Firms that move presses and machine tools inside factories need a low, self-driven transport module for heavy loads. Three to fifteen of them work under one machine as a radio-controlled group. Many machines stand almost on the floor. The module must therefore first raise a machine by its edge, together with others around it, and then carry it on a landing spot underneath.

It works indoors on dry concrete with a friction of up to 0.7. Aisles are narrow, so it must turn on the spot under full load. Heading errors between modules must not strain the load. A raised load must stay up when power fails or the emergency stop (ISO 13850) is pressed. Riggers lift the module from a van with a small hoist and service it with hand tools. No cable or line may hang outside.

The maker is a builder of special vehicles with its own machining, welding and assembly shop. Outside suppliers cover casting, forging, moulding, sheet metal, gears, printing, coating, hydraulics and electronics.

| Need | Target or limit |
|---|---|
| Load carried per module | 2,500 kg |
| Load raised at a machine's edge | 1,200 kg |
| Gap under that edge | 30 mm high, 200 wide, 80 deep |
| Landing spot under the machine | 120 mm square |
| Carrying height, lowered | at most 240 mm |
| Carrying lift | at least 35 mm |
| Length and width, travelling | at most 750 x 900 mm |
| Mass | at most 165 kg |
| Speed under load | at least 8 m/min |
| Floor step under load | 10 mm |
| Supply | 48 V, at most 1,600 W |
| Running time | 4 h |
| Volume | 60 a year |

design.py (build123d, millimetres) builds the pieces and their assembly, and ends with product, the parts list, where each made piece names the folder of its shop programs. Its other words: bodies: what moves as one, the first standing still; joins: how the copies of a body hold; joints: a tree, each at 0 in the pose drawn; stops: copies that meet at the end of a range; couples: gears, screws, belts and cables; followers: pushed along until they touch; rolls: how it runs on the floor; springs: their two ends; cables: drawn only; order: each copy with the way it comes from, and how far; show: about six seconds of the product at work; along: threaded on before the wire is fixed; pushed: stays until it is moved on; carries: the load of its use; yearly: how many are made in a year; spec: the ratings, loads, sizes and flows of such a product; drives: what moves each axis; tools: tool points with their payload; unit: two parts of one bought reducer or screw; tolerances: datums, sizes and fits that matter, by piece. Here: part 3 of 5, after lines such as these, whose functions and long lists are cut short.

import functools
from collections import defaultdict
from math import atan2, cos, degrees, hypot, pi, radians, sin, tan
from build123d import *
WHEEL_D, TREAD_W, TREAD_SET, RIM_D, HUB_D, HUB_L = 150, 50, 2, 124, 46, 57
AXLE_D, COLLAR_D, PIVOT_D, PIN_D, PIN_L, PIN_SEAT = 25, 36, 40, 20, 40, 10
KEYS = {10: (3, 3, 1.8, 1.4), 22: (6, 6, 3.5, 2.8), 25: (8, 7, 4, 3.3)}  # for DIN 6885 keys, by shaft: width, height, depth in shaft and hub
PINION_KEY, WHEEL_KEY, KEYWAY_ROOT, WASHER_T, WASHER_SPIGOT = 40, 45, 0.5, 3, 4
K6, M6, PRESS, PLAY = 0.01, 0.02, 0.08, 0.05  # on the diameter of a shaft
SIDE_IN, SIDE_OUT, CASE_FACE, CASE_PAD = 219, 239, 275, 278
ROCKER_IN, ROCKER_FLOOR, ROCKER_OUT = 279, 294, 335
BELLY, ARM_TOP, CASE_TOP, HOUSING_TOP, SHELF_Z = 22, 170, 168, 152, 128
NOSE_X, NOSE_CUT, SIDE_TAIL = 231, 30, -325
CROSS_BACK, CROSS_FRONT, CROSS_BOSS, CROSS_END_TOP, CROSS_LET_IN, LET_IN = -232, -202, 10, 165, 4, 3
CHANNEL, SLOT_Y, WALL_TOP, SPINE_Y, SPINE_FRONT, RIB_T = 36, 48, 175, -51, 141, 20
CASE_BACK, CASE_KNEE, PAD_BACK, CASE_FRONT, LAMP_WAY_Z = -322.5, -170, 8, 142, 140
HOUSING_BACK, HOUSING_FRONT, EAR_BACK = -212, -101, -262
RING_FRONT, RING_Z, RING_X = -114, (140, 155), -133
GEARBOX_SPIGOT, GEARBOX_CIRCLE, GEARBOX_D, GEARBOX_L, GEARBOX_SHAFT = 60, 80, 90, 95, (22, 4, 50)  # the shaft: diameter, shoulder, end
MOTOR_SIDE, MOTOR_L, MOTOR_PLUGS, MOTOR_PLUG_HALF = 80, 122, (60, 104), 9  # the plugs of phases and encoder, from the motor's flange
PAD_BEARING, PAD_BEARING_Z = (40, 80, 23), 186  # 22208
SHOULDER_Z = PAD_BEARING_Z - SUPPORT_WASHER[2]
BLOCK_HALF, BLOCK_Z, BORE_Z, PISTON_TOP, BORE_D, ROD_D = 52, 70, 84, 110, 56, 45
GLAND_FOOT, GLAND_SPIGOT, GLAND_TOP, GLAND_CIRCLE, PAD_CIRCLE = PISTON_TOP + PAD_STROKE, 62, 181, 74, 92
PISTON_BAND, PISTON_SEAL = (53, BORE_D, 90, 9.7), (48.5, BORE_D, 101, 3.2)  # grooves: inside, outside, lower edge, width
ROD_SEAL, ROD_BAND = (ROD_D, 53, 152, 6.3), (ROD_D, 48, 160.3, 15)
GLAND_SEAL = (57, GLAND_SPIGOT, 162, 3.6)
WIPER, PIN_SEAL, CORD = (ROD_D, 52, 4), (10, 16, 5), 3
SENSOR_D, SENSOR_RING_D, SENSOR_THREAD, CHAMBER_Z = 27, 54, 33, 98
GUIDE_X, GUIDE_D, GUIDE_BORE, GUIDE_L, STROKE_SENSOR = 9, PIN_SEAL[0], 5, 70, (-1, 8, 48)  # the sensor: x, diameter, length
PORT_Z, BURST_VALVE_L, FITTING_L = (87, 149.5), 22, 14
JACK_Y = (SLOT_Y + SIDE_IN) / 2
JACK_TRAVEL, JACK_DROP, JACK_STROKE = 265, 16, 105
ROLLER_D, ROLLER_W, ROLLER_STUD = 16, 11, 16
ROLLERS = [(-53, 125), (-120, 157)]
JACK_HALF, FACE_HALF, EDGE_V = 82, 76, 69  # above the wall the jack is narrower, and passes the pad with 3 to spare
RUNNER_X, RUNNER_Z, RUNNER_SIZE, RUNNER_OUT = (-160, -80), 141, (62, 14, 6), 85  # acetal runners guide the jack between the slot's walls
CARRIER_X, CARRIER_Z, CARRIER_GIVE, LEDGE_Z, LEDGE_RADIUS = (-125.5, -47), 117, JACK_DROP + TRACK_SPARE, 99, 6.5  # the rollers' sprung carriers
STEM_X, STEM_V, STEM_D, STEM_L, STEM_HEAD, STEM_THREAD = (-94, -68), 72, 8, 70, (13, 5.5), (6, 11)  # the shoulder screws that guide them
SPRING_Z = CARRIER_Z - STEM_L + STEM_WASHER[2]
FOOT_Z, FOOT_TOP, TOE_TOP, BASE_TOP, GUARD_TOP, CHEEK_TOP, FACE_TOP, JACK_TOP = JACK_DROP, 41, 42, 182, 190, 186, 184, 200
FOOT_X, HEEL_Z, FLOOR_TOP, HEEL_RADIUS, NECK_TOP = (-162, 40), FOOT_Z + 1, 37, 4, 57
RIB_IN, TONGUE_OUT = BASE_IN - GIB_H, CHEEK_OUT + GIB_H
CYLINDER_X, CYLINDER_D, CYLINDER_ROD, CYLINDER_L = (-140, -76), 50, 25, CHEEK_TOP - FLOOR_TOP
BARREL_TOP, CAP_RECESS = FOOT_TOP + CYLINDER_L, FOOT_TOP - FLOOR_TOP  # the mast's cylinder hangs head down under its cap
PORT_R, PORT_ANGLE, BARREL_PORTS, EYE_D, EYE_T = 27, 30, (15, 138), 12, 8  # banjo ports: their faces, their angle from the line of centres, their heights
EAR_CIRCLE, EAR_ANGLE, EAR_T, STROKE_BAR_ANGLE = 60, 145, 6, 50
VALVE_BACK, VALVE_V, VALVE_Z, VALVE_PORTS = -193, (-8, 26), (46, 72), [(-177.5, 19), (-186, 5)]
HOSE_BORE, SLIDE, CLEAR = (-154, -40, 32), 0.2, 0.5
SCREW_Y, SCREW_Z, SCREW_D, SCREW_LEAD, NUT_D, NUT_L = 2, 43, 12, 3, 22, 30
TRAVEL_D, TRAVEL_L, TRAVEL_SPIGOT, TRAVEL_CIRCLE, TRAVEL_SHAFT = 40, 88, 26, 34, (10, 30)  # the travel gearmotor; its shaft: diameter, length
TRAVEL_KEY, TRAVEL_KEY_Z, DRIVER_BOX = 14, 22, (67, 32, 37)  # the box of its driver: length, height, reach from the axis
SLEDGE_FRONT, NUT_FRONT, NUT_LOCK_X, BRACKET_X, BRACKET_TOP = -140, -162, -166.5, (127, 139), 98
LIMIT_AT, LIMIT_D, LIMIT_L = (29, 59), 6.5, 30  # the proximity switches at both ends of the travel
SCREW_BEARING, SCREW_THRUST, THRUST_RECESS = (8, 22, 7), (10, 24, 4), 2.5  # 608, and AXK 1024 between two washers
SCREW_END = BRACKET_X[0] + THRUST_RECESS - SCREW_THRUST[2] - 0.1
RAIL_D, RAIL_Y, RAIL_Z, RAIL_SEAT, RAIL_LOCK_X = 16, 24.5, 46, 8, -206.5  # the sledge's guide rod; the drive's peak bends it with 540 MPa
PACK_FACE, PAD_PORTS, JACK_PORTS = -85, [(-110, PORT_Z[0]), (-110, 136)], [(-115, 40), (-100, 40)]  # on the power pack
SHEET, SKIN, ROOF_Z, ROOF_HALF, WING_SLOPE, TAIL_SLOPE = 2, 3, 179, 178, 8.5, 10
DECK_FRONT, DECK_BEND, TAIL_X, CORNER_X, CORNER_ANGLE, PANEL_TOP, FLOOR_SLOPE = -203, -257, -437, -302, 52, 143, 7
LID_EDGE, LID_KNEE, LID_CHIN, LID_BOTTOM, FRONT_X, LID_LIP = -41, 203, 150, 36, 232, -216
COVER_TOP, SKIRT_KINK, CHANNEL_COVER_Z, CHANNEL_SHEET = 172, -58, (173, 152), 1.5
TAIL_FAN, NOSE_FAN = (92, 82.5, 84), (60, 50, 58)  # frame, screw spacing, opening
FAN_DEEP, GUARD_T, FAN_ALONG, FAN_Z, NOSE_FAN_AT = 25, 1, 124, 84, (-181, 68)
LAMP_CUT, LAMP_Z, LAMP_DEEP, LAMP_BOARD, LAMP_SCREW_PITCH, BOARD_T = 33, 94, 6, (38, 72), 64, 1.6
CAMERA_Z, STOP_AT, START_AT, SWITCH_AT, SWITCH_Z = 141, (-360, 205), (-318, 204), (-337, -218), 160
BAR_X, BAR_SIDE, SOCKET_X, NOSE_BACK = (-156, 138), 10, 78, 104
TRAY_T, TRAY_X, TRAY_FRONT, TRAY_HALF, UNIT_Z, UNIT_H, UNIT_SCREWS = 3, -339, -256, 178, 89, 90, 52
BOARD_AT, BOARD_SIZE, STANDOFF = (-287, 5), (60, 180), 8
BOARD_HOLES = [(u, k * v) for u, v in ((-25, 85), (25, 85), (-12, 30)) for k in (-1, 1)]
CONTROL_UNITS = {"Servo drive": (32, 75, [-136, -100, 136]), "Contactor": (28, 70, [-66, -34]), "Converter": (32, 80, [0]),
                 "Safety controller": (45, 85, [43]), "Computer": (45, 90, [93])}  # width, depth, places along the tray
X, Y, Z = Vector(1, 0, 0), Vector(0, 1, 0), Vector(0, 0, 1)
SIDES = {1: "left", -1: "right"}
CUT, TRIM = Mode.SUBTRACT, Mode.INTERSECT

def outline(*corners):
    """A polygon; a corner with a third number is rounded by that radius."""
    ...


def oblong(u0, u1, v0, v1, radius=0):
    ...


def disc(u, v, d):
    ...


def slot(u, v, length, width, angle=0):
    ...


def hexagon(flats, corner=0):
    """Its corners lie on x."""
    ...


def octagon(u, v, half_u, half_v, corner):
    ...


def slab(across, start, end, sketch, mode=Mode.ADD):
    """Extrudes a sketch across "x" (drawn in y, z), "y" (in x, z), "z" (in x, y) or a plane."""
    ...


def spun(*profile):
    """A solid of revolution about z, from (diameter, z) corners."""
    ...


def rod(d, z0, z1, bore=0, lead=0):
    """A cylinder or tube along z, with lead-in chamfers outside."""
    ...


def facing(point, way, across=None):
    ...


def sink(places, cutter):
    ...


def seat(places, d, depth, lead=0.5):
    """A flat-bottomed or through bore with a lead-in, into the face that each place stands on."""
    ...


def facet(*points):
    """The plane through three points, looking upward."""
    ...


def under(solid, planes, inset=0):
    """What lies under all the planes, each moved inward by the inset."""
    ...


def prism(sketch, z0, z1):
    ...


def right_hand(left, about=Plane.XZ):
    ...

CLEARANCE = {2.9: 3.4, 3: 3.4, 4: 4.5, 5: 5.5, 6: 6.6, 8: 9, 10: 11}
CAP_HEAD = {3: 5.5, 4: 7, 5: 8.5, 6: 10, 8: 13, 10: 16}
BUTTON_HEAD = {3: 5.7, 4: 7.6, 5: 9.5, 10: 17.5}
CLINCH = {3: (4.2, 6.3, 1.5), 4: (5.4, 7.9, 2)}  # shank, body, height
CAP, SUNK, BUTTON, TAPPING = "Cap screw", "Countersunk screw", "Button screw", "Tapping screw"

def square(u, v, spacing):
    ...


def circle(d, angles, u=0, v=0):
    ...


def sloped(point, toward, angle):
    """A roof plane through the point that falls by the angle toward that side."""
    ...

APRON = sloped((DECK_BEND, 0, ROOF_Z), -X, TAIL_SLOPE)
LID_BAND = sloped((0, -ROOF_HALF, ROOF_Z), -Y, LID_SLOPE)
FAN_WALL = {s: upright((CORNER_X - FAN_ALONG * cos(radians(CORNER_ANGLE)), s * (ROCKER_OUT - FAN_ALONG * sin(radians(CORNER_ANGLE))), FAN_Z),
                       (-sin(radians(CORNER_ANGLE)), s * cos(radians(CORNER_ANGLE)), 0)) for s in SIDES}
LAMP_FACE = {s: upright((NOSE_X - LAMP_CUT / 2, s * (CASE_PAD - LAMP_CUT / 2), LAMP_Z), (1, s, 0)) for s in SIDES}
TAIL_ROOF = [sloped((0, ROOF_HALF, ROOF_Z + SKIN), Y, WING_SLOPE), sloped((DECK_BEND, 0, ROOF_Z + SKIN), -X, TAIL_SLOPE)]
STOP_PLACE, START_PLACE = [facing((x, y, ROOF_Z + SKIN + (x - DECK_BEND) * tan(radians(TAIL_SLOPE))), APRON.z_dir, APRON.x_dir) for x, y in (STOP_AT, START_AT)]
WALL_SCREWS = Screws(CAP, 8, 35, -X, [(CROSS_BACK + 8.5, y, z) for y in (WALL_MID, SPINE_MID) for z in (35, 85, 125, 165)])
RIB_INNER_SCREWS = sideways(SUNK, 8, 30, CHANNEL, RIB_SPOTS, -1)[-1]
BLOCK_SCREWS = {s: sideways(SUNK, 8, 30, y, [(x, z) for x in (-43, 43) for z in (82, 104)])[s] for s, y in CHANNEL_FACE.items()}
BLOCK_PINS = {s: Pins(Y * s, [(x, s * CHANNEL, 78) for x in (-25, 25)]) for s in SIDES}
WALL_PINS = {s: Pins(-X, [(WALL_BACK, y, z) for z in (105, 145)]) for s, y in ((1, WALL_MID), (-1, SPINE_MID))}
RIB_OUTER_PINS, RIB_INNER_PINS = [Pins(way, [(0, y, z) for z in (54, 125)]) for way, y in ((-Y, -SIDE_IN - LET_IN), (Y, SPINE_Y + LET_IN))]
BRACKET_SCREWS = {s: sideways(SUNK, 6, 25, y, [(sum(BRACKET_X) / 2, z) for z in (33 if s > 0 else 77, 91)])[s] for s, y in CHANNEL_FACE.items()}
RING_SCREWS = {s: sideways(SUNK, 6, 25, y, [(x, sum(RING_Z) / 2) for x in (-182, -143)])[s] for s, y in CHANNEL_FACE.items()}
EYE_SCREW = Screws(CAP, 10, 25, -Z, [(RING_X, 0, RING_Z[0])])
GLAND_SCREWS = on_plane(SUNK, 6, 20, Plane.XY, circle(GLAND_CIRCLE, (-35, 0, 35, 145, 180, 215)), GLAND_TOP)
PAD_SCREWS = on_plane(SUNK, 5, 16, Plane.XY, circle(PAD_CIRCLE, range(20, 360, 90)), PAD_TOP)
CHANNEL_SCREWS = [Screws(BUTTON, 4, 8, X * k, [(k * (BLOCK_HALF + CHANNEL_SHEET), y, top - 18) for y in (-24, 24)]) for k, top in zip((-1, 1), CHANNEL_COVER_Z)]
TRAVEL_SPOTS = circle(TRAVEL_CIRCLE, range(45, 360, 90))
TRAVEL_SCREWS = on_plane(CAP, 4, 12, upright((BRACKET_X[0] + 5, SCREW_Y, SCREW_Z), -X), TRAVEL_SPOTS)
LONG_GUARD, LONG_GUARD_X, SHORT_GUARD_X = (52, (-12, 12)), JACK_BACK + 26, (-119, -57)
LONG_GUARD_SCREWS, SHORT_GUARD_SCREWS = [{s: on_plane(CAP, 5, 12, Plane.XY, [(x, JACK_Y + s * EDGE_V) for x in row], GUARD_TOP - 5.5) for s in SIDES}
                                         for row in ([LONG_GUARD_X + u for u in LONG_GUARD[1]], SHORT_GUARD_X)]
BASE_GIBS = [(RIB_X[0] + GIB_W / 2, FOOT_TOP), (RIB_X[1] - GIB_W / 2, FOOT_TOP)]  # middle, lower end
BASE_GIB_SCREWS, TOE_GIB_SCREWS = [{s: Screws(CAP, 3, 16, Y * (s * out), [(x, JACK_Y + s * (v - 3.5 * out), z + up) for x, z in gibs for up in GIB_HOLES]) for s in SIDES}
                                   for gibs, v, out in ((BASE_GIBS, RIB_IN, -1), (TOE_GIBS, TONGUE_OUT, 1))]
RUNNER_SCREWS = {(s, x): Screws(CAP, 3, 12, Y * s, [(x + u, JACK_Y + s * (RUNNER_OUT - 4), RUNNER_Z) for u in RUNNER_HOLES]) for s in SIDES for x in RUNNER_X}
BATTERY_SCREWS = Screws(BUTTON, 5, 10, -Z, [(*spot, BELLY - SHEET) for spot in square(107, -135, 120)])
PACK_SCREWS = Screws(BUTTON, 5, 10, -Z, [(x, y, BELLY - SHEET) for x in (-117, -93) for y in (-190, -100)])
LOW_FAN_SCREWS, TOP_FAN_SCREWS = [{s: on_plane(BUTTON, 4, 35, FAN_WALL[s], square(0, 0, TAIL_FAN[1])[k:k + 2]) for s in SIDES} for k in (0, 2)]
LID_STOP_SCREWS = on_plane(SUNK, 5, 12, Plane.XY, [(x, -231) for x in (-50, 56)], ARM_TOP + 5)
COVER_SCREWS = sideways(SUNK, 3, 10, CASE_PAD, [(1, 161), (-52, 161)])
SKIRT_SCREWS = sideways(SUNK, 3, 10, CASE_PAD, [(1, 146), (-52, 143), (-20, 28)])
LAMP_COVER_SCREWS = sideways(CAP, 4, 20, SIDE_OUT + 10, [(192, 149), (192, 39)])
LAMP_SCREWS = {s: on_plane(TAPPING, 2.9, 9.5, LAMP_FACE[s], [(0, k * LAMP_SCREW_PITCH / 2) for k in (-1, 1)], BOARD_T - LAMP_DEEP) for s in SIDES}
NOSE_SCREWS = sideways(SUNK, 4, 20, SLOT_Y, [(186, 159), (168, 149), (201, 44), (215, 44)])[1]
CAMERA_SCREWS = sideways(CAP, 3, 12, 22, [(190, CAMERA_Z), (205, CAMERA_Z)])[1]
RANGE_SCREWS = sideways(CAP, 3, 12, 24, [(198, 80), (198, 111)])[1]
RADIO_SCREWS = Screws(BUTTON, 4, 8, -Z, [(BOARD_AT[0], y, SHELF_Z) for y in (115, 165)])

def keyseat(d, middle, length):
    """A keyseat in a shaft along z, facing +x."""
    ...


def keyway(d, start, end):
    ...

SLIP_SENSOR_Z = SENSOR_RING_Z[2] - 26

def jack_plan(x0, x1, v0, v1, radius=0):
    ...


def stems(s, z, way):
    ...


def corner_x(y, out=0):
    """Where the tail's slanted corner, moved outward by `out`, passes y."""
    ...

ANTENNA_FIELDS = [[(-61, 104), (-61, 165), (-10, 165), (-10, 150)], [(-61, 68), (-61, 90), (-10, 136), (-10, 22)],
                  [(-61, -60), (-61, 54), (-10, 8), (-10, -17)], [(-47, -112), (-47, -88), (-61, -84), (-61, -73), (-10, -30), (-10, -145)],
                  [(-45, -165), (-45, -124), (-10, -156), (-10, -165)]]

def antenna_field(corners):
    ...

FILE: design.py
# ================================================================ printed covers
@functools.cache
def make_side_cover_left():
    inner, edge, kink = SIDE_OUT + 0.3, HOUSING_TOP + 4, CASE_PAD + 2
    plan = outline((DECK_FRONT + 0.5, inner), (-21.5, inner), (-21.5, 251.3), (PAD_BACK - 0.2, CASE_PAD - 0.5), (PAD_BACK - 0.2, CASE_PAD), (SKIRT_KINK, CASE_PAD),
                   (HOUSING_FRONT + 5, ROCKER_OUT), (HOUSING_BACK + 0.3, ROCKER_OUT))
    crown = (-144, kink, COVER_TOP)
    facets = [facet(crown, (0, kink, COVER_TOP), (HOUSING_BACK, ROCKER_OUT, edge)), facet(crown, (DECK_FRONT, inner + 4, COVER_TOP), (HOUSING_BACK, ROCKER_OUT, edge))]
    with BuildPart() as cover:
        add(under(prism(plan, HOUSING_TOP, COVER_TOP), facets))
        slab("y", SIDE_OUT, CASE_FACE, outline((20, 0), (20, CASE_TOP), (CASE_KNEE, CASE_TOP), (HOUSING_BACK, HOUSING_TOP), (HOUSING_BACK, 0)), CUT)
        add(under(prism(outline((-190, CASE_FACE), (SKIRT_KINK - 2, CASE_FACE), (HOUSING_FRONT + 8, 322), (-200, 322)), 0, COVER_TOP - SKIN), facets, SKIN), mode=CUT)
        COVER_SCREWS[1].clear()
    return cover.part


def make_side_cover_right():
    return right_hand(make_side_cover_left())


@functools.cache
def make_skirt_left():
    tip = HOUSING_FRONT + 0.3
    with BuildPart() as skirt:
        slab("z", BELLY, HOUSING_TOP - 0.5, outline((PAD_BACK - 0.2, CASE_FACE), (PAD_BACK - 0.2, CASE_PAD), (SKIRT_KINK - 1, CASE_PAD), (HOUSING_FRONT + 5, ROCKER_OUT - 2),
                                                    (tip, ROCKER_OUT - 2), (tip, ROCKER_OUT - 5), (HOUSING_FRONT + 3, ROCKER_OUT - 5), (SKIRT_KINK - 3, CASE_FACE)))
        SKIRT_SCREWS[1].clear()
    return skirt.part


def make_skirt_right():
    return right_hand(make_skirt_left())


@functools.cache
def make_lamp_cover_left():
    back, face, low = CASE_FRONT + 0.3, LAMP_FACE[1], BELLY + 2
    slope = facet((NOSE_X - NOSE_CUT, 0, ARM_TOP), (NOSE_X - NOSE_CUT, 1, ARM_TOP), (NOSE_X, 0, ARM_TOP - NOSE_CUT))
    chin = Plane(face.from_local_coords((0, 42 - LAMP_Z, 0)), z_dir=face.z_dir - Z * 0.45)
    wall = face.offset(-LAMP_DEEP - SKIN)
    with BuildPart() as cover:
        add(under(prism(outline((back, SIDE_OUT), (NOSE_X, SIDE_OUT), (NOSE_X, CASE_PAD - LAMP_CUT), (NOSE_X - LAMP_CUT, CASE_PAD), (back, CASE_PAD)), low, ARM_TOP), [slope, chin]))
        add(under(prism(oblong(back + SKIN, NOSE_X, SIDE_OUT - 1, CASE_PAD - SKIN), low + SKIN, CASE_TOP - SKIN), [slope, wall], SKIN), mode=CUT)
        for place in LAMP_COVER_SCREWS[1].places:
            slab("y", SIDE_OUT, CASE_PAD - SKIN, disc(place.position.X, place.position.Z, 12))
        wide, high = [size / 2 + 1 for size in LAMP_BOARD]
        slab(face, -LAMP_DEEP - SKIN, 1, oblong(-wide, wide, -high, high, 1), CUT)
        for k in (-1, 1):
            slab(face, -LAMP_DEEP - 9, -LAMP_DEEP, disc(0, k * LAMP_SCREW_PITCH / 2, 7))
        sink(LAMP_SCREWS[1].places, rod(2.3, -11, 0))
        slab(face, -20, 0, oblong(-8, 8, -8, 8, 2), CUT)  # plug
        slab("x", back, back + SKIN, oblong(SIDE_OUT, SIDE_OUT + 7, LAMP_WAY_Z - 4, LAMP_WAY_Z + 4), CUT)
        slab("z", CASE_TOP, ARM_TOP, outline((back, SIDE_OUT), (178.3, SIDE_OUT), (178.3, 247.2), (152.2, 274.3), (back, CASE_PAD + 0.3)), CUT)
        LAMP_COVER_SCREWS[1].clear(head=40)
    return cover.part


def make_lamp_cover_right():
    return right_hand(make_lamp_cover_left())


def insert_holes(row, grip):
    """For heat-set inserts whose faces lie `grip` under the heads."""
    sink(row.places, rod(row.d + 1, -grip - 9, -grip))


FAN_GRIP = SHEET + GUARD_T + FAN_DEEP


@functools.cache
def tail_cover():
    """The left corner of the tail, before the controls are let in; two lugs reach down behind the fan."""
    inner, side, gap = ROOF_HALF - 2, ROCKER_OUT + 0.3, 0.3

    def plan(front, edge, out):
        return outline((front, edge), (front, side + out - gap), (corner_x(side + out - gap, out), side + out - gap), (corner_x(edge, out), edge))

    with BuildPart() as cover:
        add(under(prism(plan(DECK_BEND, inner, gap + SKIN), 90, 200), TAIL_ROOF))
        add(under(prism(plan(DECK_BEND - SKIN, inner + SKIN, gap), 80, 200), TAIL_ROOF, SKIN), mode=CUT)
        add(under(prism(plan(DECK_BEND + 1, inner - 1, gap), 80, 200), TAIL_ROOF, 2 * SKIN), mode=CUT)
        slab("y", 0, 400, outline((-250, 80), (-250, 101), (-277, 101), (CORNER_X, 124), (-350, 133), (TAIL_X, 142), (TAIL_X, 80)), CUT)
        for u, v in square(0, 0, TAIL_FAN[1])[2:]:
            lug = Solid.extrude((FAN_WALL[1].offset(-FAN_GRIP) * oblong(u - 6, u + 6, v - 6, 110)).face(), FAN_WALL[1].z_dir * -11)
            add(under(lug, TAIL_ROOF, 1))
        insert_holes(TOP_FAN_SCREWS[1], FAN_GRIP)
    return cover.part


def make_tail_cover_left():
    with BuildPart() as cover:
        add(tail_cover())
        sink([STOP_PLACE], rod(22.3, -SKIN - 1, 1))  # 22.3 mm panel hole, IEC 60947-5-1
        sink([START_PLACE], rod(16.2, -SKIN - 1, 1))
    return cover.part


def make_tail_cover_right():
    x, y = SWITCH_AT
    with BuildPart() as cover:
        mirror(tail_cover(), Plane.XZ)
        add(under(prism(oblong(x - 28, x + 28, y - 28, y + 28), SWITCH_Z - SKIN, 200), [sloped((0, -ROOF_HALF, ROOF_Z + SKIN), -Y, WING_SLOPE), TAIL_ROOF[1]], 1))
        slab("z", SWITCH_Z, 200, oblong(x - 25, x + 25, y - 25, y + 25, 2), CUT)
        slab("z", 150, 200, disc(x, y, 22.3), CUT)
    return cover.part


def make_camera_nose():
    back, skirt, right, ridge = NOSE_BACK, SPINE_FRONT + 1, LID_EDGE + 0.5, 186
    facets = [facet((0, -14, ridge), (1, -14, ridge), (0, 40, WALL_TOP + 3)), facet((112, -12, ridge), (195, -24, ridge + 1), (150, right, ROOF_Z)),
              facet((196, 0, ridge), (196, 1, ridge), (FRONT_X, 0, LID_CHIN + 2)), facet((195, -24, ridge), (FRONT_X, -33, LID_CHIN + 2), (LID_KNEE, right, ROOF_Z - 1)),
              facet((back, 0, ROOF_Z), (back, 1, ROOF_Z), (back + 8, 0, ridge))]
    lens = facing((FRONT_X, 0, CAMERA_Z), X)
    with BuildPart() as nose:
        add(under(prism(oblong(back, FRONT_X, right, CHANNEL), LID_BOTTOM, 200), facets))
        add(under(prism(oblong(back + SKIN, FRONT_X - SKIN, right + SKIN, CHANNEL - SKIN), 0, 200), facets, SKIN), mode=CUT)
        add(under(prism(oblong(back, 200, CHANNEL - 1, 40), WALL_TOP + 0.2, 200), facets))
        slab("y", SPINE_Y, SLOT_Y, outline((back - 1, 0), (skirt, 0), (skirt, 142), (back - 1, 173)), CUT)
        slab("y", right, right + SKIN, oblong(skirt - 1, 176, 134, 160, 3), CUT)  # cable way
        add(under(lens * rod(38, -13, -1), facets, 1))
        for row, face in ((CAMERA_SCREWS, 14.5), (RANGE_SCREWS, 17.5), (NOSE_SCREWS, 24)):
            for place in row.places:
                slab("y", face, CHANNEL - 1, disc(place.position.X, place.position.Z, 12))
        sink([lens], spun((0, 1), (33, 1), (32, 0), (18, -10), (15, -10), (15, -14), (0, -14)))
        slab("x", FRONT_X - SKIN, FRONT_X, oblong(0, 18, 69, 121, 1), CUT)
        slab("x", FRONT_X - 1, FRONT_X, oblong(right - 1, -1.7, 37.7, 122.3), CUT)
        CAMERA_SCREWS.clear(head=20)
        RANGE_SCREWS.clear(head=20)
        insert_holes(NOSE_SCREWS, SLOT_Y - CHANNEL)
    return nose.part


def make_lid_corner():
    """Fills the corner where the lid's two slopes meet; its tab is bonded behind the lid's front."""
    back, sill, inner = LID_KNEE - 2.7, LID_CHIN - 3.7, FRONT_X - SHEET
    slope = facet((LID_KNEE, 2 - ROOF_HALF, ROOF_Z), (FRONT_X, 2 - ROOF_HALF, LID_CHIN), (back, -SIDE_IN, ARM_TOP + 4))
    with BuildPart() as corner:
        add(under(prism(oblong(back, FRONT_X, 0.5 - SIDE_IN, 1.7 - ROOF_HALF), sill - 16, 200), [slope, LID_BAND]))
        add(under(prism(oblong(back - 1, inner - SKIN, -SIDE_OUT, -100), 100, 200), [slope], SKIN + 1), mode=CUT)
        slab("z", 100, sill, oblong(inner, FRONT_X + 1, -SIDE_OUT, -100), CUT)
    return corner.part


def make_lid_stop():
    with BuildPart() as stop:
        slab("z", ARM_TOP, ARM_TOP + 5, oblong(-58, 64, -SIDE_OUT, -223.5, 1))
        LID_STOP_SCREWS.clear()
    return stop.part


def make_antenna_window():
    """Plastic under the openings of the metal deck, through which the radio sends."""
    with BuildPart() as window:
        slab(APRON, -2 * SHEET, -SHEET, oblong(-67, -4, -169, 169, 3))
        for corners in ANTENNA_FIELDS:
            slab(APRON, -SHEET, 0, offset(antenna_field(corners), -0.3, mode=Mode.PRIVATE))
    return window.part


# ================================================================ circuit boards
def make_lamp_board():
    wide, high = [size / 2 for size in LAMP_BOARD]
    with BuildPart() as board:
        slab("z", 0, BOARD_T, oblong(-wide, wide, -high, high))
        sink([Pos(0, k * LAMP_SCREW_PITCH / 2) for k in (-1, 1)], rod(3.2, 0, BOARD_T))
    return board.part


def make_interface_board():
    wide, long = [size / 2 for size in BOARD_SIZE]
    with BuildPart() as board:
        slab("z", 0, BOARD_T, oblong(-wide, wide, -long, long))
        sink([Pos(u, v) for u, v in BOARD_HOLES], rod(3.2, 0, BOARD_T))
    return board.part


# ================================================================ bought parts
def simple(*solids):
    with BuildPart() as part:
        add(list(solids))
    return part.part


def make_screw(kind, d, length):
    tip, key = [(0, -length), (0.85 * d, -length), (d, 0.1 * d - length)], {CAP: 0.8, SUNK: 0.62}.get(kind, 0.6) * d
    if kind == CAP:
        head = [(d, 0), (CAP_HEAD[d], 0), (CAP_HEAD[d], 0.9 * d), (0.9 * CAP_HEAD[d], d), (0, d)]
    elif kind == TAPPING:
        tip, head = [(0, -length), (0.2 * d, -length), (d, 0.8 * d - length)], [(d, 0), (5.5, 0), (5.5, 1.4), (3.6, 2.4), (0, 2.4)]
    elif kind == SUNK:
        head = [(d, -0.62 * d), (2.24 * d, 0), (0, 0)]
    else:
        head = [(d, 0), (BUTTON_HEAD[d], 0), (BUTTON_HEAD[d], 0.08 * d), (0.88 * BUTTON_HEAD[d], 0.25 * d), (0.68 * BUTTON_HEAD[d], 0.43 * d), (0.8 * d, 0.55 * d), (0, 0.55 * d)]
    with BuildPart() as screw:
        add(spun(*tip, *head))
        with BuildSketch(Plane.XY.offset(head[-1][1])):
            RegularPolygon(key / 2, 6, major_radius=False)
        extrude(amount=-0.4 * d, mode=CUT)
    return screw.part


def make_set_screw(d, length):
    with BuildPart() as screw:
        add(spun((0, -length), (0.85 * d, -length), (d, 0.08 * d - length), (d, 0), (0, 0)))
        slab("z", -0.6 * d, 0, hexagon(d / 2), CUT)
    return screw.part


def make_lock_nut():
    with BuildPart() as nut:
        slab("z", 0, 3.2, hexagon(7))
        add(rod(6.8, 3, 5, lead=0.2))
        add(rod(4, 0, 5), mode=CUT)
    return nut.part


def make_key(d, length):
    """Placed like its shaft, with its middle at z = 0."""
    width, height, depth, _ = KEYS[d]
    with BuildPart() as key:
        slab("x", d / 2 - depth, d / 2 - depth + height, slot(0, 0, length, width, 90))
        for end in (0, -1):
            chamfer(key.faces().sort_by(Axis.X)[end].edges(), 0.4)
    return key.part


def make_bearing_ring(bearing, outer, rib=0):
    """An NJ bearing's inner ring has a rib at z = 0, against which they run."""
    bore, outside, width = bearing
    race = bore + 0.32 * (outside - bore)
    with BuildPart() as ring:
        add(rod(outside, 0, width, race + 0.06, 0.3) if outer else rod(race, 0, width, bore))
        if rib and outer:
            add(rod(race + 2 * rib + 1, 0, rib + 0.1), mode=CUT)
        elif rib:
            add(rod(race + 2 * rib, 0, rib, bore))
    return ring.part


def make_needle_bearing(bearing):
    """The drawn cup is oversize until it is pressed in."""
    bore, outside, width = bearing
    return simple(rod(outside + PRESS, 0, width, bore + 0.03, 0.5))


def make_lip_seal(seal):
    """Its lip lies toward z = 0."""
    bore, outside, width = seal
    return simple(spun((outside - 1, 0), (outside + PRESS, 0.5), (outside + PRESS, width), (bore + 3, width), (bore - 0.2, 1.4), (bore + 0.8, 0.8),
                       (bore + 3.6, width - 1.2), (outside - 2, width - 1.2), (outside - 2, 0)))


def make_u_cup(bore, outside, width):
    """Its lips lie toward z = 0."""
    return simple(spun((bore - 0.4, 0.5), (bore + 1.6, 0), ((bore + outside) / 2, width / 2), (outside - 1.6, 0), (outside + 0.4, 0.5), (outside - 0.2, width), (bore + 0.4, width)))


def make_piston_seal():
    inside, outside, z, width = PISTON_SEAL
    return simple(rod(outside + 0.4, z + 0.1, z + width - 0.1, inside - 0.4, 0.5))


def make_guide_band(groove, play=0):
    """A strip that is cut to length and laid round its groove."""
    inside, outside, z, width = groove
    with BuildPart() as band:
        add(rod(outside - play, z + 0.1, z + width - 0.1, inside))
        slab("z", z, z + width, oblong(-1, 1, 0, outside), CUT)
    return band.part


def make_spring_pin():
    """Oversize until it is driven in."""
    with BuildPart() as pin:
        add(rod(8 + PRESS, -10, 10, 5, 0.8))
        slab("z", -10, 10, oblong(0, 5, -0.5, 0.5), CUT)
    return pin.part


def make_pad_bearing(outer):
    bore, outside, width = PAD_BEARING
    with BuildPart() as ring:
        if outer:
            add(rod(outside, -width / 2, width / 2, lead=0.5))
            Sphere(33.03, mode=CUT)
        else:
            Sphere(33)
            add(rod(outside, -9, 9), mode=TRIM)
            add(rod(50, -width / 2, width / 2))
            add(rod(bore, -width, width), mode=CUT)
    return ring.part


def make_o_ring(bore):
    with BuildPart() as ring:
        Torus((bore + CORD) / 2, CORD / 2)
    return ring.part

def make_wheel_centre():
    near, far, web = TREAD_SET, TREAD_SET + TREAD_W, (22.5, 30.5)
    with BuildPart() as centre:
        add(spun((AXLE_D, 0), (HUB_D, 0), (HUB_D + 4, web[0], 4), (RIM_D - 16, web[0], 4), (RIM_D - 10, near), (RIM_D, near), (RIM_D, far), (RIM_D - 8, far),
                 (RIM_D - 10, far - 9), (RIM_D - 15, far - 10), (RIM_D - 17, web[1], 4), (HUB_D + 4, web[1], 4), (HUB_D, HUB_L, 2), (AXLE_D, HUB_L)))
        slab("y", -4, 4, outline((20, web[1] - 1), (42, web[1] - 1), (20, HUB_L - 8)))
        keyway(AXLE_D, 0, HUB_L)
    return centre.part


def make_tread():
    near, far = TREAD_SET, TREAD_SET + TREAD_W
    return simple(spun((RIM_D, near), (WHEEL_D, near + 1, 5), (WHEEL_D, far - 1, 5), (RIM_D, far)))


def make_gearbox():
    """z = 0 is its face. The first sun sits on the motor's own shaft, so there is no coupling flange."""
    with BuildPart() as case:
        add([rod(GEARBOX_D, -GEARBOX_L, 0, lead=0.5), rod(GEARBOX_SPIGOT - 0.03, -1, 3, lead=0.5)])
        add([rod(30.04, -16, 4), rod(66, -70, -15.9), rod(26.04, -GEARBOX_L, -70)], mode=CUT)
        sink([Pos(u, v) for u, v in circle(GEARBOX_CIRCLE, range(45, 360, 90))], rod(6, -14, 0))
    return case.part


PINION_KEY_Z = sum(GEARBOX_SHAFT[1:]) / 2


def make_gearbox_output():
    d, shoulder, end = GEARBOX_SHAFT
    with BuildPart() as shaft:
        add([rod(64, -40, -16), rod(30, -16, shoulder), rod(d - 0.01, 0, end, lead=0.5)])
        keyseat(d, PINION_KEY_Z, PINION_KEY)
    return shaft.part


def make_gearbox_input():
    return simple(rod(26, -GEARBOX_L, -69.9), rod(30, -69.9, -40.1))


def make_drive_motor():
    """Placed like its gearbox; behind the stator follow the brake and the encoder, and the plugs point to +x."""
    half, face = MOTOR_SIDE / 2, -GEARBOX_L
    with BuildPart() as motor:
        slab("z", face - MOTOR_L, face, octagon(0, 0, half, half, 8))
        for back in MOTOR_PLUGS:
            slab("x", half, half + 10, oblong(-MOTOR_PLUG_HALF, MOTOR_PLUG_HALF, face - back - 9, face - back + 9, 3))
        add([rod(19.04, face - 112, face), rod(45, face - 70.1, face - 11.9)], mode=CUT)
    return motor.part


def make_drive_rotor():
    return simple(rod(19, -GEARBOX_L - 110, -GEARBOX_L), rod(44, -GEARBOX_L - 70, -GEARBOX_L - 12))


def make_lead_screw():
    """z = 0 is the shoulder at the rear bearing; the far end is bored for the gearmotor's shaft and its key."""
    hub, end = NUT_FRONT + JACK_TRAVEL - CROSS_FRONT, SCREW_END - CROSS_FRONT
    with BuildPart() as screw:
        add([rod(SCREW_BEARING[0] + K6 / 2, -SCREW_BEARING[2], 0), rod(SCREW_D, 0, hub), rod(NUT_D - 1, hub, end)])
        seat([Pos(0, 0, end)], TRAVEL_SHAFT[0], 17)
        keyway(TRAVEL_SHAFT[0], end - 17, end)
    return screw.part


def make_lead_nut():
    """Placed like the screw; the sledge's set screw stands in its flat."""
    front, lock = NUT_FRONT - CROSS_FRONT, NUT_LOCK_X - CROSS_FRONT
    with BuildPart() as nut:
        add(rod(NUT_D - 0.02, front - NUT_L, front, SCREW_D + 0.05))
        slab("z", lock - 2.2, lock + 2.2, oblong(NUT_D / 2 - 1, NUT_D, -8, 8), CUT)
    return nut.part


def make_travel_motor():
    """z = 0 is the gearbox's face; the driver lies along the motor, on its -y side."""
    length, high, reach = DRIVER_BOX
    with BuildPart() as motor:
        add([rod(TRAVEL_SPIGOT - 0.02, -1, 2, lead=0.3), rod(TRAVEL_D, -TRAVEL_L, 0, lead=0.5)])
        slab("z", -TRAVEL_L, length - TRAVEL_L, oblong(-high / 2, high / 2, -reach, 0, 2))
        add([rod(TRAVEL_SHAFT[0] + 0.04, -30, 3), rod(21, -20.1, -9.9)], mode=CUT)
        sink([Pos(u, v) for u, v in TRAVEL_SPOTS], rod(4, -7, 0))
    return motor.part


def make_travel_shaft():
    d, end = TRAVEL_SHAFT
    with BuildPart() as shaft:
        add([rod(d - 0.01, -28, end, lead=0.5), rod(20, -20, -10)])
        keyseat(d, TRAVEL_KEY_Z, TRAVEL_KEY)
    return shaft.part


def port(angle, z):
    """The face of a banjo port on a jack cylinder."""
    return facing((*circle(2 * PORT_R, [angle])[0], z), (*circle(2, [angle])[0], 0), Z)


CAP_PORT, ROD_PORT = port(PORT_ANGLE, BARREL_PORTS[0]), port(-PORT_ANGLE, BARREL_PORTS[1])
VALVE_FEET = [port(180, z) for z in BARREL_PORTS]
CYLINDERS = [Pos(CYLINDER_X[0], JACK_Y, BARREL_TOP) * Rot(180, 0, 0), Pos(CYLINDER_X[1], JACK_Y, FLOOR_TOP) * Rot(0, 0, 180)]  # the mast's, the toe's
BANJO_THREAD = 6.5


def make_cylinder_barrel():
    """It has two ports at each end, of which those not used are plugged; the bar along it is its stroke sensor."""
    with BuildPart() as barrel:
        add(rod(CYLINDER_D, 0, CYLINDER_L - 4, lead=1))
        add([place * rod(EYE_D, -4, 0) for place in (CAP_PORT, ROD_PORT, *VALVE_FEET)])
        for angle in (EAR_ANGLE, -EAR_ANGLE):
            slab("z", CAP_RECESS, CAP_RECESS + EAR_T, Rot(0, 0, angle) * slot(EAR_CIRCLE / 2 - 5, 0, 19, 9))
        slab("z", 28, 125, Rot(0, 0, STROKE_BAR_ANGLE) * oblong(CYLINDER_D / 2 - 1, CYLINDER_D / 2 + 5, -4, 4))
        add([rod(40, 14, 27 + JACK_STROKE), rod(CYLINDER_ROD, 100, CYLINDER_L), rod(8, 0, 12)], mode=CUT)
        sink((CAP_PORT, ROD_PORT, *VALVE_FEET), rod(8, -BANJO_THREAD, 0))
        sink([Pos(u, v) for u, v in circle(EAR_CIRCLE, (EAR_ANGLE, -EAR_ANGLE))], rod(CLEARANCE[4], 0, CAP_RECESS + EAR_T))
    return barrel.part


def make_cylinder_rod():
    with BuildPart() as piston:
        add([rod(39.95, 14, 27), rod(CYLINDER_ROD - 0.04, 27, CYLINDER_L)])
        add(rod(8, CYLINDER_L - 14, CYLINDER_L), mode=CUT)
    return piston.part


def banjo_pipe(*faces):
    """A steel pipe between eyes on two port faces."""
    start, end = [(face * Pos(0, 0, EYE_T / 2)).position for face in faces]
    add([facing(start, end - start) * rod(5, 0, (end - start).length), *[face * rod(EYE_D, 0, EYE_T) for face in faces]])
    sink(faces, rod(8.1, 0, EYE_T))


def make_cylinder_pipe():
    """Joins the cap ends of both cylinders; turned over, it joins their rod ends."""
    with BuildPart() as pipe:
        banjo_pipe(*[cylinder * CAP_PORT for cylinder in CYLINDERS])
    return pipe.part


def make_banjo_bolt():
    """z = 0 is the port's face."""
    with BuildPart() as bolt:
        slab("z", EYE_T, EYE_T + 3.5, hexagon(11))
        add(rod(8, 1 - BANJO_THREAD, EYE_T))
        add(rod(3, -BANJO_THREAD, EYE_T - 2), mode=CUT)
    return bolt.part


def make_holding_valve():
    """Bolted to the mast's cylinder and piped to its other end, so that no hose carries the load."""
    top, bottom = [CYLINDERS[0] * foot for foot in VALVE_FEET]
    with BuildPart() as valve:
        slab("z", *VALVE_Z, jack_plan(VALVE_BACK, CYLINDER_X[0] - PORT_R, *VALVE_V, 1))
        banjo_pipe(top, bottom)
        sink([bottom], rod(15, EYE_T, 30))
        sink([Pos(x, JACK_Y + v, VALVE_Z[1]) for x, v in VALVE_PORTS], rod(10, -10, 0))
    return valve.part


def make_cam_follower():
    with BuildPart() as follower:
        add([rod(6, -ROLLER_STUD, 0), rod(12, 0, 0.6), rod(ROLLER_D, 0.6, ROLLER_W, lead=0.3)])
        slab("z", ROLLER_W - 3, ROLLER_W, hexagon(4), CUT)
    return follower.part


def make_shoulder_screw():
    """z = 0 is the shoulder's end."""
    (head_d, head_l), (thread_d, thread_l) = STEM_HEAD, STEM_THREAD
    with BuildPart() as screw:
        add([rod(thread_d, -thread_l, 0), rod(STEM_D - 0.03, 0, STEM_L), rod(head_d, STEM_L, STEM_L + head_l)])
        slab("z", STEM_L + head_l - 3.3, STEM_L + head_l, hexagon(4), CUT)
    return screw.part


def make_hose_fitting():
    with BuildPart() as fitting:
        slab("z", 0, 6, hexagon(12))
        add([rod(10, -8, 0), rod(8, 6, FITTING_L)])
        add(rod(3, -8, FITTING_L), mode=CUT)
    return fitting.part


def make_slim_fitting():
    with BuildPart() as fitting:
        slab("z", 0, 5, hexagon(7))
        add([rod(6, -8, 0), rod(7.5, 5, FITTING_L)])
        add(rod(2, -8, FITTING_L), mode=CUT)
    return fitting.part


def make_burst_valve():
    with BuildPart() as valve:
        slab("z", 0, BURST_VALVE_L, hexagon(14))
        add(rod(10, -8, 0))
        add([rod(3, -8, BURST_VALVE_L), rod(10, BURST_VALVE_L - 10, BURST_VALVE_L)], mode=CUT)
    return valve.part


def pack_ports(spots):
    return [facing((x, PACK_FACE, z), Y) for x, z in spots]


def make_power_pack():
    with BuildPart() as pack:
        slab("z", BELLY, 146, oblong(-125, -85, -205, PACK_FACE, 2))
        slab("x", -198, -125, disc(-150, 77, 80))
        slab("x", -85, -16, oblong(-200, -100, 28, 128, 20))
        for y in (-188, -152, -116):
            slab("z", 146, 170, disc(-105, y, 28))
        sink(pack_ports(PAD_PORTS), rod(10, -10, 0))
        sink(pack_ports(JACK_PORTS), rod(6, -10, 0))
        PACK_SCREWS.tap()
    return pack.part


def make_battery():
    with BuildPart() as battery:
        slab("z", BELLY, 142, oblong(18, 196, -212, -57, 8))
        slab("z", 142, 162, oblong(60, 100, -165, -125, 3))
        BATTERY_SCREWS.tap()
    return battery.part


def make_eye_block():
    with BuildPart() as block:
        slab("y", -20, 20, outline((RING_X - 17, RING_Z[1]), (RING_X + 17, RING_Z[1]), (RING_X + 15, 182, 12), (RING_X - 15, 182, 12)))
        slab("y", -21, 21, disc(RING_X, 174, 12.4), CUT)
        sink(EYE_SCREW.places, rod(10, -27.5, 0))
    return block.part


def make_eye_ring():
    """A D-ring that lies folded back; its straight side is at the origin."""
    with BuildPart() as ring:
        with BuildLine():
            FilletPolyline((-25, 27), (0, 27), (0, -27), (-25, -27), radius=6.5)
            Line((-25, -27), (-34, -27))
            ThreePointArc((-34, -27), (-61, 0), (-34, 27))
            Line((-34, 27), (-25, 27))
        with BuildSketch(Plane.YZ.offset(-25)), Locations((27, 0)):
            Circle(6)
        sweep()
    return ring.part


def make_fan(fan):
    """z = 0 is the face that bears on the panel."""
    frame, spacing, opening = fan
    with BuildPart() as unit:
        slab("z", -FAN_DEEP, 0, oblong(-frame / 2, frame / 2, -frame / 2, frame / 2, 4))
        add(rod(opening, -FAN_DEEP, 0, 0.4 * frame), mode=CUT)
        for angle in range(0, 360, 45):
            add(Rot(0, 0, angle) * Pos(0.34 * frame, 0, -FAN_DEEP / 2) * Rot(35, 0, 0) * Solid.make_box(0.32 * frame, 0.22 * frame, 1.2).moved(Pos(-0.16 * frame, -0.11 * frame)))
        sink([Pos(u, v) for u, v in square(0, 0, spacing)], rod(CLEARANCE[4], -FAN_DEEP, 0))
    return unit.part


def make_control_unit(name):
    """Its back lies at x = 0; the terminals are on top."""
    width, depth, _ = CONTROL_UNITS[name]
    with BuildPart() as unit:
        slab("z", -UNIT_H / 2, UNIT_H / 2 - 8, oblong(-depth, 0, -width / 2, width / 2, 2))
        slab("z", UNIT_H / 2 - 8, UNIT_H / 2, oblong(-18, 0, -width / 2, width / 2))
        slab("z", UNIT_H / 2 - 8, UNIT_H / 2 - 2, oblong(8 - depth, -24, -width / 2 + 4, width / 2 - 4))
        sink([facing((0, 0, k * UNIT_SCREWS / 2), X) for k in (-1, 1)], rod(4, -10, 0))
    return unit.part


def make_radio():
    with BuildPart() as radio:
        slab("z", SHELF_Z + TRAY_T, 153, oblong(BOARD_AT[0] - 26, BOARD_AT[0] + 26, 105, 175, 4))
        RADIO_SCREWS.tap()
    return radio.part


def make_camera():
    with BuildPart() as camera:
        slab("x", 183, 212, oblong(-14.5, 14.5, CAMERA_Z - 14.5, CAMERA_Z + 14.5, 2))
        slab("x", 212, 223, disc(0, CAMERA_Z, 14))
        CAMERA_SCREWS.tap()
    return camera.part


def make_range_sensor():
    with BuildPart() as sensor:
        slab("x", 190, 226, oblong(0.5, 17.5, 70, 120, 1))
        RANGE_SCREWS.tap()
    return sensor.part


def make_reflector():
    with BuildPart() as reflector:
        slab("x", FRONT_X - 1, FRONT_X + 1, oblong(LID_EDGE + 0.5, -2, 38, 122, 1))
    return reflector.part


def make_stop_button():
    return simple(spun((0, -12), (22, -12), (22, 0), (29, 0), (29, 3), (24, 3), (24, 5), (38, 5), (38, 13, 2), (26, 15), (0, 15)))


def make_contact_block(d, depth):
    return simple(spun((22, 0), (d, 0), (d, -depth, 1), (0, -depth), (0, -11), (22, -11)))


def make_switch_plate():
    with BuildPart() as plate:
        slab("z", 0, 3, oblong(-24, 24, -24, 24, 2))
        add(rod(22, -12, 0))
    return plate.part


def make_switch_knob():
    with BuildPart() as knob:
        add(rod(38, 3, 11, lead=1))
        slab("x", -6, 6, outline((-18, 10), (18, 10), (17, 24, 3), (-17, 24, 3)))
    return knob.part


def make_clinch_nut(d):
    shank, body, height = CLINCH[d]
    return simple(rod(shank, -0.9, 0, d), rod(body, 0, height, d))


def make_pin(d, length):
    return simple(rod(d, 0, length, lead=min(d / 10, 1)))


def make_tube(d, z0, z1, bore=0):
    return simple(rod(d, z0, z1, bore))


def make_lamp_led():
    return simple(spun((0, 0), (11, 0), (11, 2), (10, 2), (10, 13.5, 4.9), (0, 13.5)))


def make_slip_sensor():
    return simple(spun((0, 0), (SENSOR_D - 0.05, 0), (SENSOR_D - 0.05, 22), (12, 22), (12, 20), (0, 20)))


def make_start_button():
    return simple(spun((0, -30), (14, -30), (14, -14), (16, -14), (16, 0), (19, 0), (18, 1.5), (13, 1.5), (13, 2.5), (0, 2.5)))


def make_panel_nut(d):
    with BuildPart() as nut:
        slab("z", -3, 0, hexagon(d + 3))
        add(rod(d, -3, 0), mode=CUT)
    return nut.part


def make_charge_socket():
    return simple(spun((0, -26), (18, -26), (18, -12), (22, -12), (22, 0), (28, 0), (27, 3), (18, 3), (18, -6), (0, -6)))


def make_socket_cap():
    return simple(spun((14, -3), (17.6, -3), (19, -2), (19, 3), (27, 3), (27, 5, 1), (0, 5), (0, 2), (14, 2)))


# ================================================================ the order of assembly, and where each copy sits
PLACES, BODIES, JOINS, SCREW_KINDS = defaultdict(list), defaultdict(list, frame=[]), [], {}
HERE = [Location()]


def name_copies(piece, places, body):
    names = [f"{piece}-{len(PLACES[piece]) + k + 1}" for k in range(len(places))]
    PLACES[piece] += places
    BODIES[body] += names
    return names


def path(way):
    """A step's way in: one straight move, or several from its place outward."""
    if isinstance(way, list):
        return {"path": [tuple(move) for move in way]}
    return {} if way is None else {"from": tuple(way.normalized()), "travel": way.length}


class Bench:
    """A list of assembly steps; one bench can be fitted to another as a group."""

    def __init__(self, name=None):
        self.name, self.steps = name, []

    def put(self, piece, way=None, places=HERE, body="frame", join=None, onto=None):
        names = name_copies(piece, places, body)
        self.steps.append({"put": names, **path(way)})
        JOINS.extend([name, onto, join] for name in names if join)
        return names[0]

    def wind(self, piece, body="frame"):
        self.steps.append({"put": name_copies(piece, HERE, body), "in_place": "wound"})

    def unit(self, way, place, *parts):
        """The parts of one bought unit, each as (piece, body), in one step."""
        names = [name_copies(piece, [place], body)[0] for piece, body in parts]
        self.steps.append({"put": names, **path(way)})
        return names

    def screw(self, *rows, body="frame"):
        for row in rows:
            SCREW_KINDS[row.name] = (row.kind, row.d, row.length)
            self.put(row.name, row.way * (row.length + 3), row.places, body)
        return self.steps[-1]["put"]

    def pin(self, row, *plates):
        for name in name_copies("Spring pin", row.places, "frame"):
            self.steps.append({"put": [name], **path(row.way * 40)})
            JOINS.extend([name, f"{plate}-1", "press"] for plate in plates)

    def fit(self, group, way):
        self.steps += [{"group": group.name, "steps": group.steps}, {"put": ["@" + group.name], **path(way)}]


def behind(row, grip):
    """Places `grip` under the heads of a row, looking the other way."""
    return [facing(place.position - row.way * grip, -row.way) for place in row.places]


def inserts(bench, row, grip, cover):
    bench.put("Insert M4", row.way * 8, [place * Pos(0, 0, -grip) for place in row.places], join="press", onto=cover)


def clinch_nuts(bench, row, grip, sheet):
    bench.put(f"Clinch nut M{row.d}", row.way * -5, behind(row, grip), join="press", onto=sheet)


PAD_HOSE_ENDS = [(-BLOCK_HALF - BURST_VALVE_L, PORT_Z[0]), (-BLOCK_HALF, PORT_Z[1])]


def build_spine(main):
    plate = main.put("Cross plate")
    main.put("Limit switch", X * -35, [facing((CROSS_FRONT - CLEAR, *LIMIT_AT), -X)], join="glue", onto=plate)  # with thread locker
    along = lambda x: facing((x, SCREW_Y, SCREW_Z), X, Z)
    main.put("Track wall", X * 10)
    drive = Bench("lead screw")
    screw, _ = drive.unit(None, along(CROSS_FRONT), ("Lead screw", "lead screw"), ("Lead nut", "sledge"))
    drive.put("Sledge", X * -80, body="sledge")
    drive.put("Set screw", Z * 20, [Pos(NUT_LOCK_X, SCREW_Y, SCREW_Z + NUT_D / 2 + 5)], "sledge")
    inner = bearing(drive, "Screw bearing", X * -12, along(CROSS_FRONT - SCREW_BEARING[2]), "frame", "lead screw")
    main.fit(drive, [X * 20, Y * -40])
    main.put("Guide rod", X * 80, [facing((CROSS_FRONT - RAIL_SEAT, RAIL_Y, RAIL_Z), X)])
    main.put("Set screw", Z * -20, [facing((RAIL_LOCK_X, RAIL_Y, RAIL_Z - RAIL_D / 2 - 6), -Z)])
    JOINS.append([inner, screw, "press"])

    lift = Bench("pad cylinder")
    block = lift.put("Pad cylinder")
    lift.put("Guide pin", Z * 110, [Pos(GUIDE_X, 0, BLOCK_Z)], join="glue", onto=block)  # with retaining compound, which also seals it
    ram = Bench("ram")
    stem = ram.put("Ram", body="ram")
    ram.put("Piston seal", Z * -25, body="ram")
    ram.wind("Piston band", "ram")
    ram.put("Pin seal", Z * -10, [Pos(GUIDE_X, 0, BORE_Z)], "ram", "press", stem)
    ram.put("Stroke sensor", Z * 115, [Pos(STROKE_SENSOR[0], 0, CHAMBER_Z)], "ram", "glue", stem)
    lift.fit(ram, Z * 110)
    gland = Bench("gland")
    flange = gland.put("Gland")
    gland.put("Gland seal", Z * -20, [Pos(0, 0, GLAND_SEAL[2] + GLAND_SEAL[3] / 2)])
    gland.put("Rod seal", Z * -12, [Pos(0, 0, ROD_SEAL[2] + 0.5)])
    gland.wind("Rod band")
    gland.put("Wiper", Z * 8, [facing((0, 0, GLAND_TOP), -Z)], join="press", onto=flange)
    lift.fit(gland, Z * 80)
    lift.screw(GLAND_SCREWS)
    lift.put("Support washer", Z * 30, [Pos(0, 0, SHOULDER_Z)], "ram")
    pad = Bench("pad")
    pad.put("Pad ring", body="pad")
    _, inner = pad.unit(Z * 30, Pos(0, 0, PAD_BEARING_Z + PAD_BEARING[2] / 2), ("Pad bearing outer", "pad"), ("Pad bearing inner", "ram"))
    pad.put("Pad plate", Z * 10, body="pad")
    pad.screw(PAD_SCREWS, body="pad")
    lift.fit(pad, Z * 40)
    JOINS.append([inner, stem, "press"])
    holder = lift.put("Sensor ring", Z * 25, body="ram")
    lift.put("Slip sensor", Z * 30, [Pos(0, 0, SLIP_SENSOR_Z)], "ram", "glue", holder)
    lift.put("Burst valve", X * -12, [facing((-BLOCK_HALF, 0, PORT_Z[0]), -X, Y)])
    lift.put("Hose fitting", X * -12, [facing((x, 0, z), -X, Y) for x, z in PAD_HOSE_ENDS])
    for k, piece, top, row in zip((-1, 1), ("Channel cover", "Socket cover"), CHANNEL_COVER_Z, CHANNEL_SCREWS):
        lift.put(piece, X * (10 * k), [facing((k * BLOCK_HALF, 0, top), Z, X * k)])
        lift.screw(row)
    socket = lift.put("Charge socket", Z * 30, [Pos(SOCKET_X, 0, CHANNEL_COVER_Z[1])])
    lift.put("Socket cap", Z * 10, [Pos(SOCKET_X, 0, CHANNEL_COVER_Z[1])], join="press", onto=socket)
    lift.put("Socket nut", Z * -30, [Pos(SOCKET_X, 0, CHANNEL_COVER_Z[1] - CHANNEL_SHEET)])
    main.fit(lift, Y * -100)

    travel = Bench("travel motor")
    bracket = travel.put("Motor bracket")
    travel.put("Limit switch", X * 20, [facing((BRACKET_X[0] - 1, *LIMIT_AT), X)], join="glue", onto=bracket)
    mount = facing((BRACKET_X[1], SCREW_Y, SCREW_Z), -X, Z)
    travel.unit(X * 40, mount, ("Travel motor", "frame"), ("Travel shaft", "lead screw"))
    travel.screw(TRAVEL_SCREWS)
    travel.put("Screw thrust bearing", X * -25, [along(SCREW_END + 0.1)])
    fit_key(travel, "Travel key", mount * Pos(0, 0, TRAVEL_KEY_Z), "lead screw")
    main.fit(travel, [X * 20, Y * -90])
    eye = Bench("hoisting eye")
    eye.put("Ring plate")
    eye.steps.append({"put": name_copies("Eye block", HERE, "frame") + name_copies("Eye ring", [Pos(RING_X, 0, 174) * Rot(0, -10, 0)], "frame"), **path(Z * 10)})
    eye.screw(EYE_SCREW)
    main.fit(eye, Z * 80)

    spine = Bench("spine")
    spine.put("Spine")
    spine.put("Rib", Y * -10)
    spine.screw(RIB_INNER_SCREWS)
    spine.pin(RIB_INNER_PINS, "Spine", "Rib")
    main.fit(spine, [X * 4, Y * -40])
    main.screw(WALL_SCREWS)
    for s, wall in ((1, "Track wall"), (-1, "Spine")):
        main.pin(WALL_PINS[s], "Cross plate", wall)
        main.pin(BLOCK_PINS[s], wall, "Pad cylinder")
        main.screw(BLOCK_SCREWS[s], BRACKET_SCREWS[s], RING_SCREWS[s])

    eyes = Bench("camera nose")
    nose = eyes.put("Camera nose")
    inserts(eyes, NOSE_SCREWS, SLOT_Y - CHANNEL, nose)
    eyes.put("Camera", [X * -14, Y * -20, X * -120])
    eyes.put("Range sensor", Z * -100)
    eyes.screw(CAMERA_SCREWS, RANGE_SCREWS)
    eyes.put("Reflector", X * 10, join="glue", onto=nose)
    main.fit(eyes, X * 140)
    main.screw(NOSE_SCREWS)


def fit_gibs(bench, s, gibs, v, out, row, body):
    way = Y * (s * out)
    bench.put("Gib", way * 15, [facing((x, JACK_Y + s * v, z), way, Z) for x, z in gibs], body)
    bench.screw(row, body=body)


def fit_runner(bench, s, x, body):
    bench.put("Runner", Y * (10 * s), [facing((x, JACK_Y + s * RUNNER_OUT, RUNNER_Z), Y * s, X)], body)
    bench.screw(RUNNER_SCREWS[s, x], body=body)


def build_base_cheek(jack, s):
    side, body = SIDES[s], f"{SIDES[s]} carrier"
    carrier = Bench(body)
    carrier.put(f"Roller carrier {side}", body=body)
    fit_runner(carrier, s, RUNNER_X[1], body)
    carrier.put("Cam follower", Y * (20 * s), [facing((x, JACK_Y + s * JACK_HALF, z), Y * s) for x, z in ROLLERS], body)
    carrier.put("Short guard", Z * 10, [Pos(x, JACK_Y + s * EDGE_V, BASE_TOP) for x in SHORT_GUARD_X], body)
    carrier.screw(SHORT_GUARD_SCREWS[s], body=body)
    cheek = Bench(f"{side} base cheek")
    cheek.put(f"Base cheek {side}", body="jack")
    fit_gibs(cheek, s, BASE_GIBS, RIB_IN, -1, BASE_GIB_SCREWS[s], "jack")
    fit_runner(cheek, s, RUNNER_X[0], "jack")
    cheek.fit(carrier, Z * 80)
    for low, high in zip(stems(s, SPRING_Z, Z), stems(s, LEDGE_Z, Z)):
        SPRINGS.append({"copy": cheek.put("Carrier spring", Z * -65, [low], "jack"), "from": ["jack", tuple(high.position)], "to": [body, tuple(low.position)]})
    COPY[f"{side} stop washer"] = cheek.put("Stop washer", Z * -15, stems(s, SPRING_Z, -Z), body)
    cheek.put("Shoulder screw", Z * -90, stems(s, CARRIER_Z, -Z), body)
    jack.fit(cheek, Z * 10)
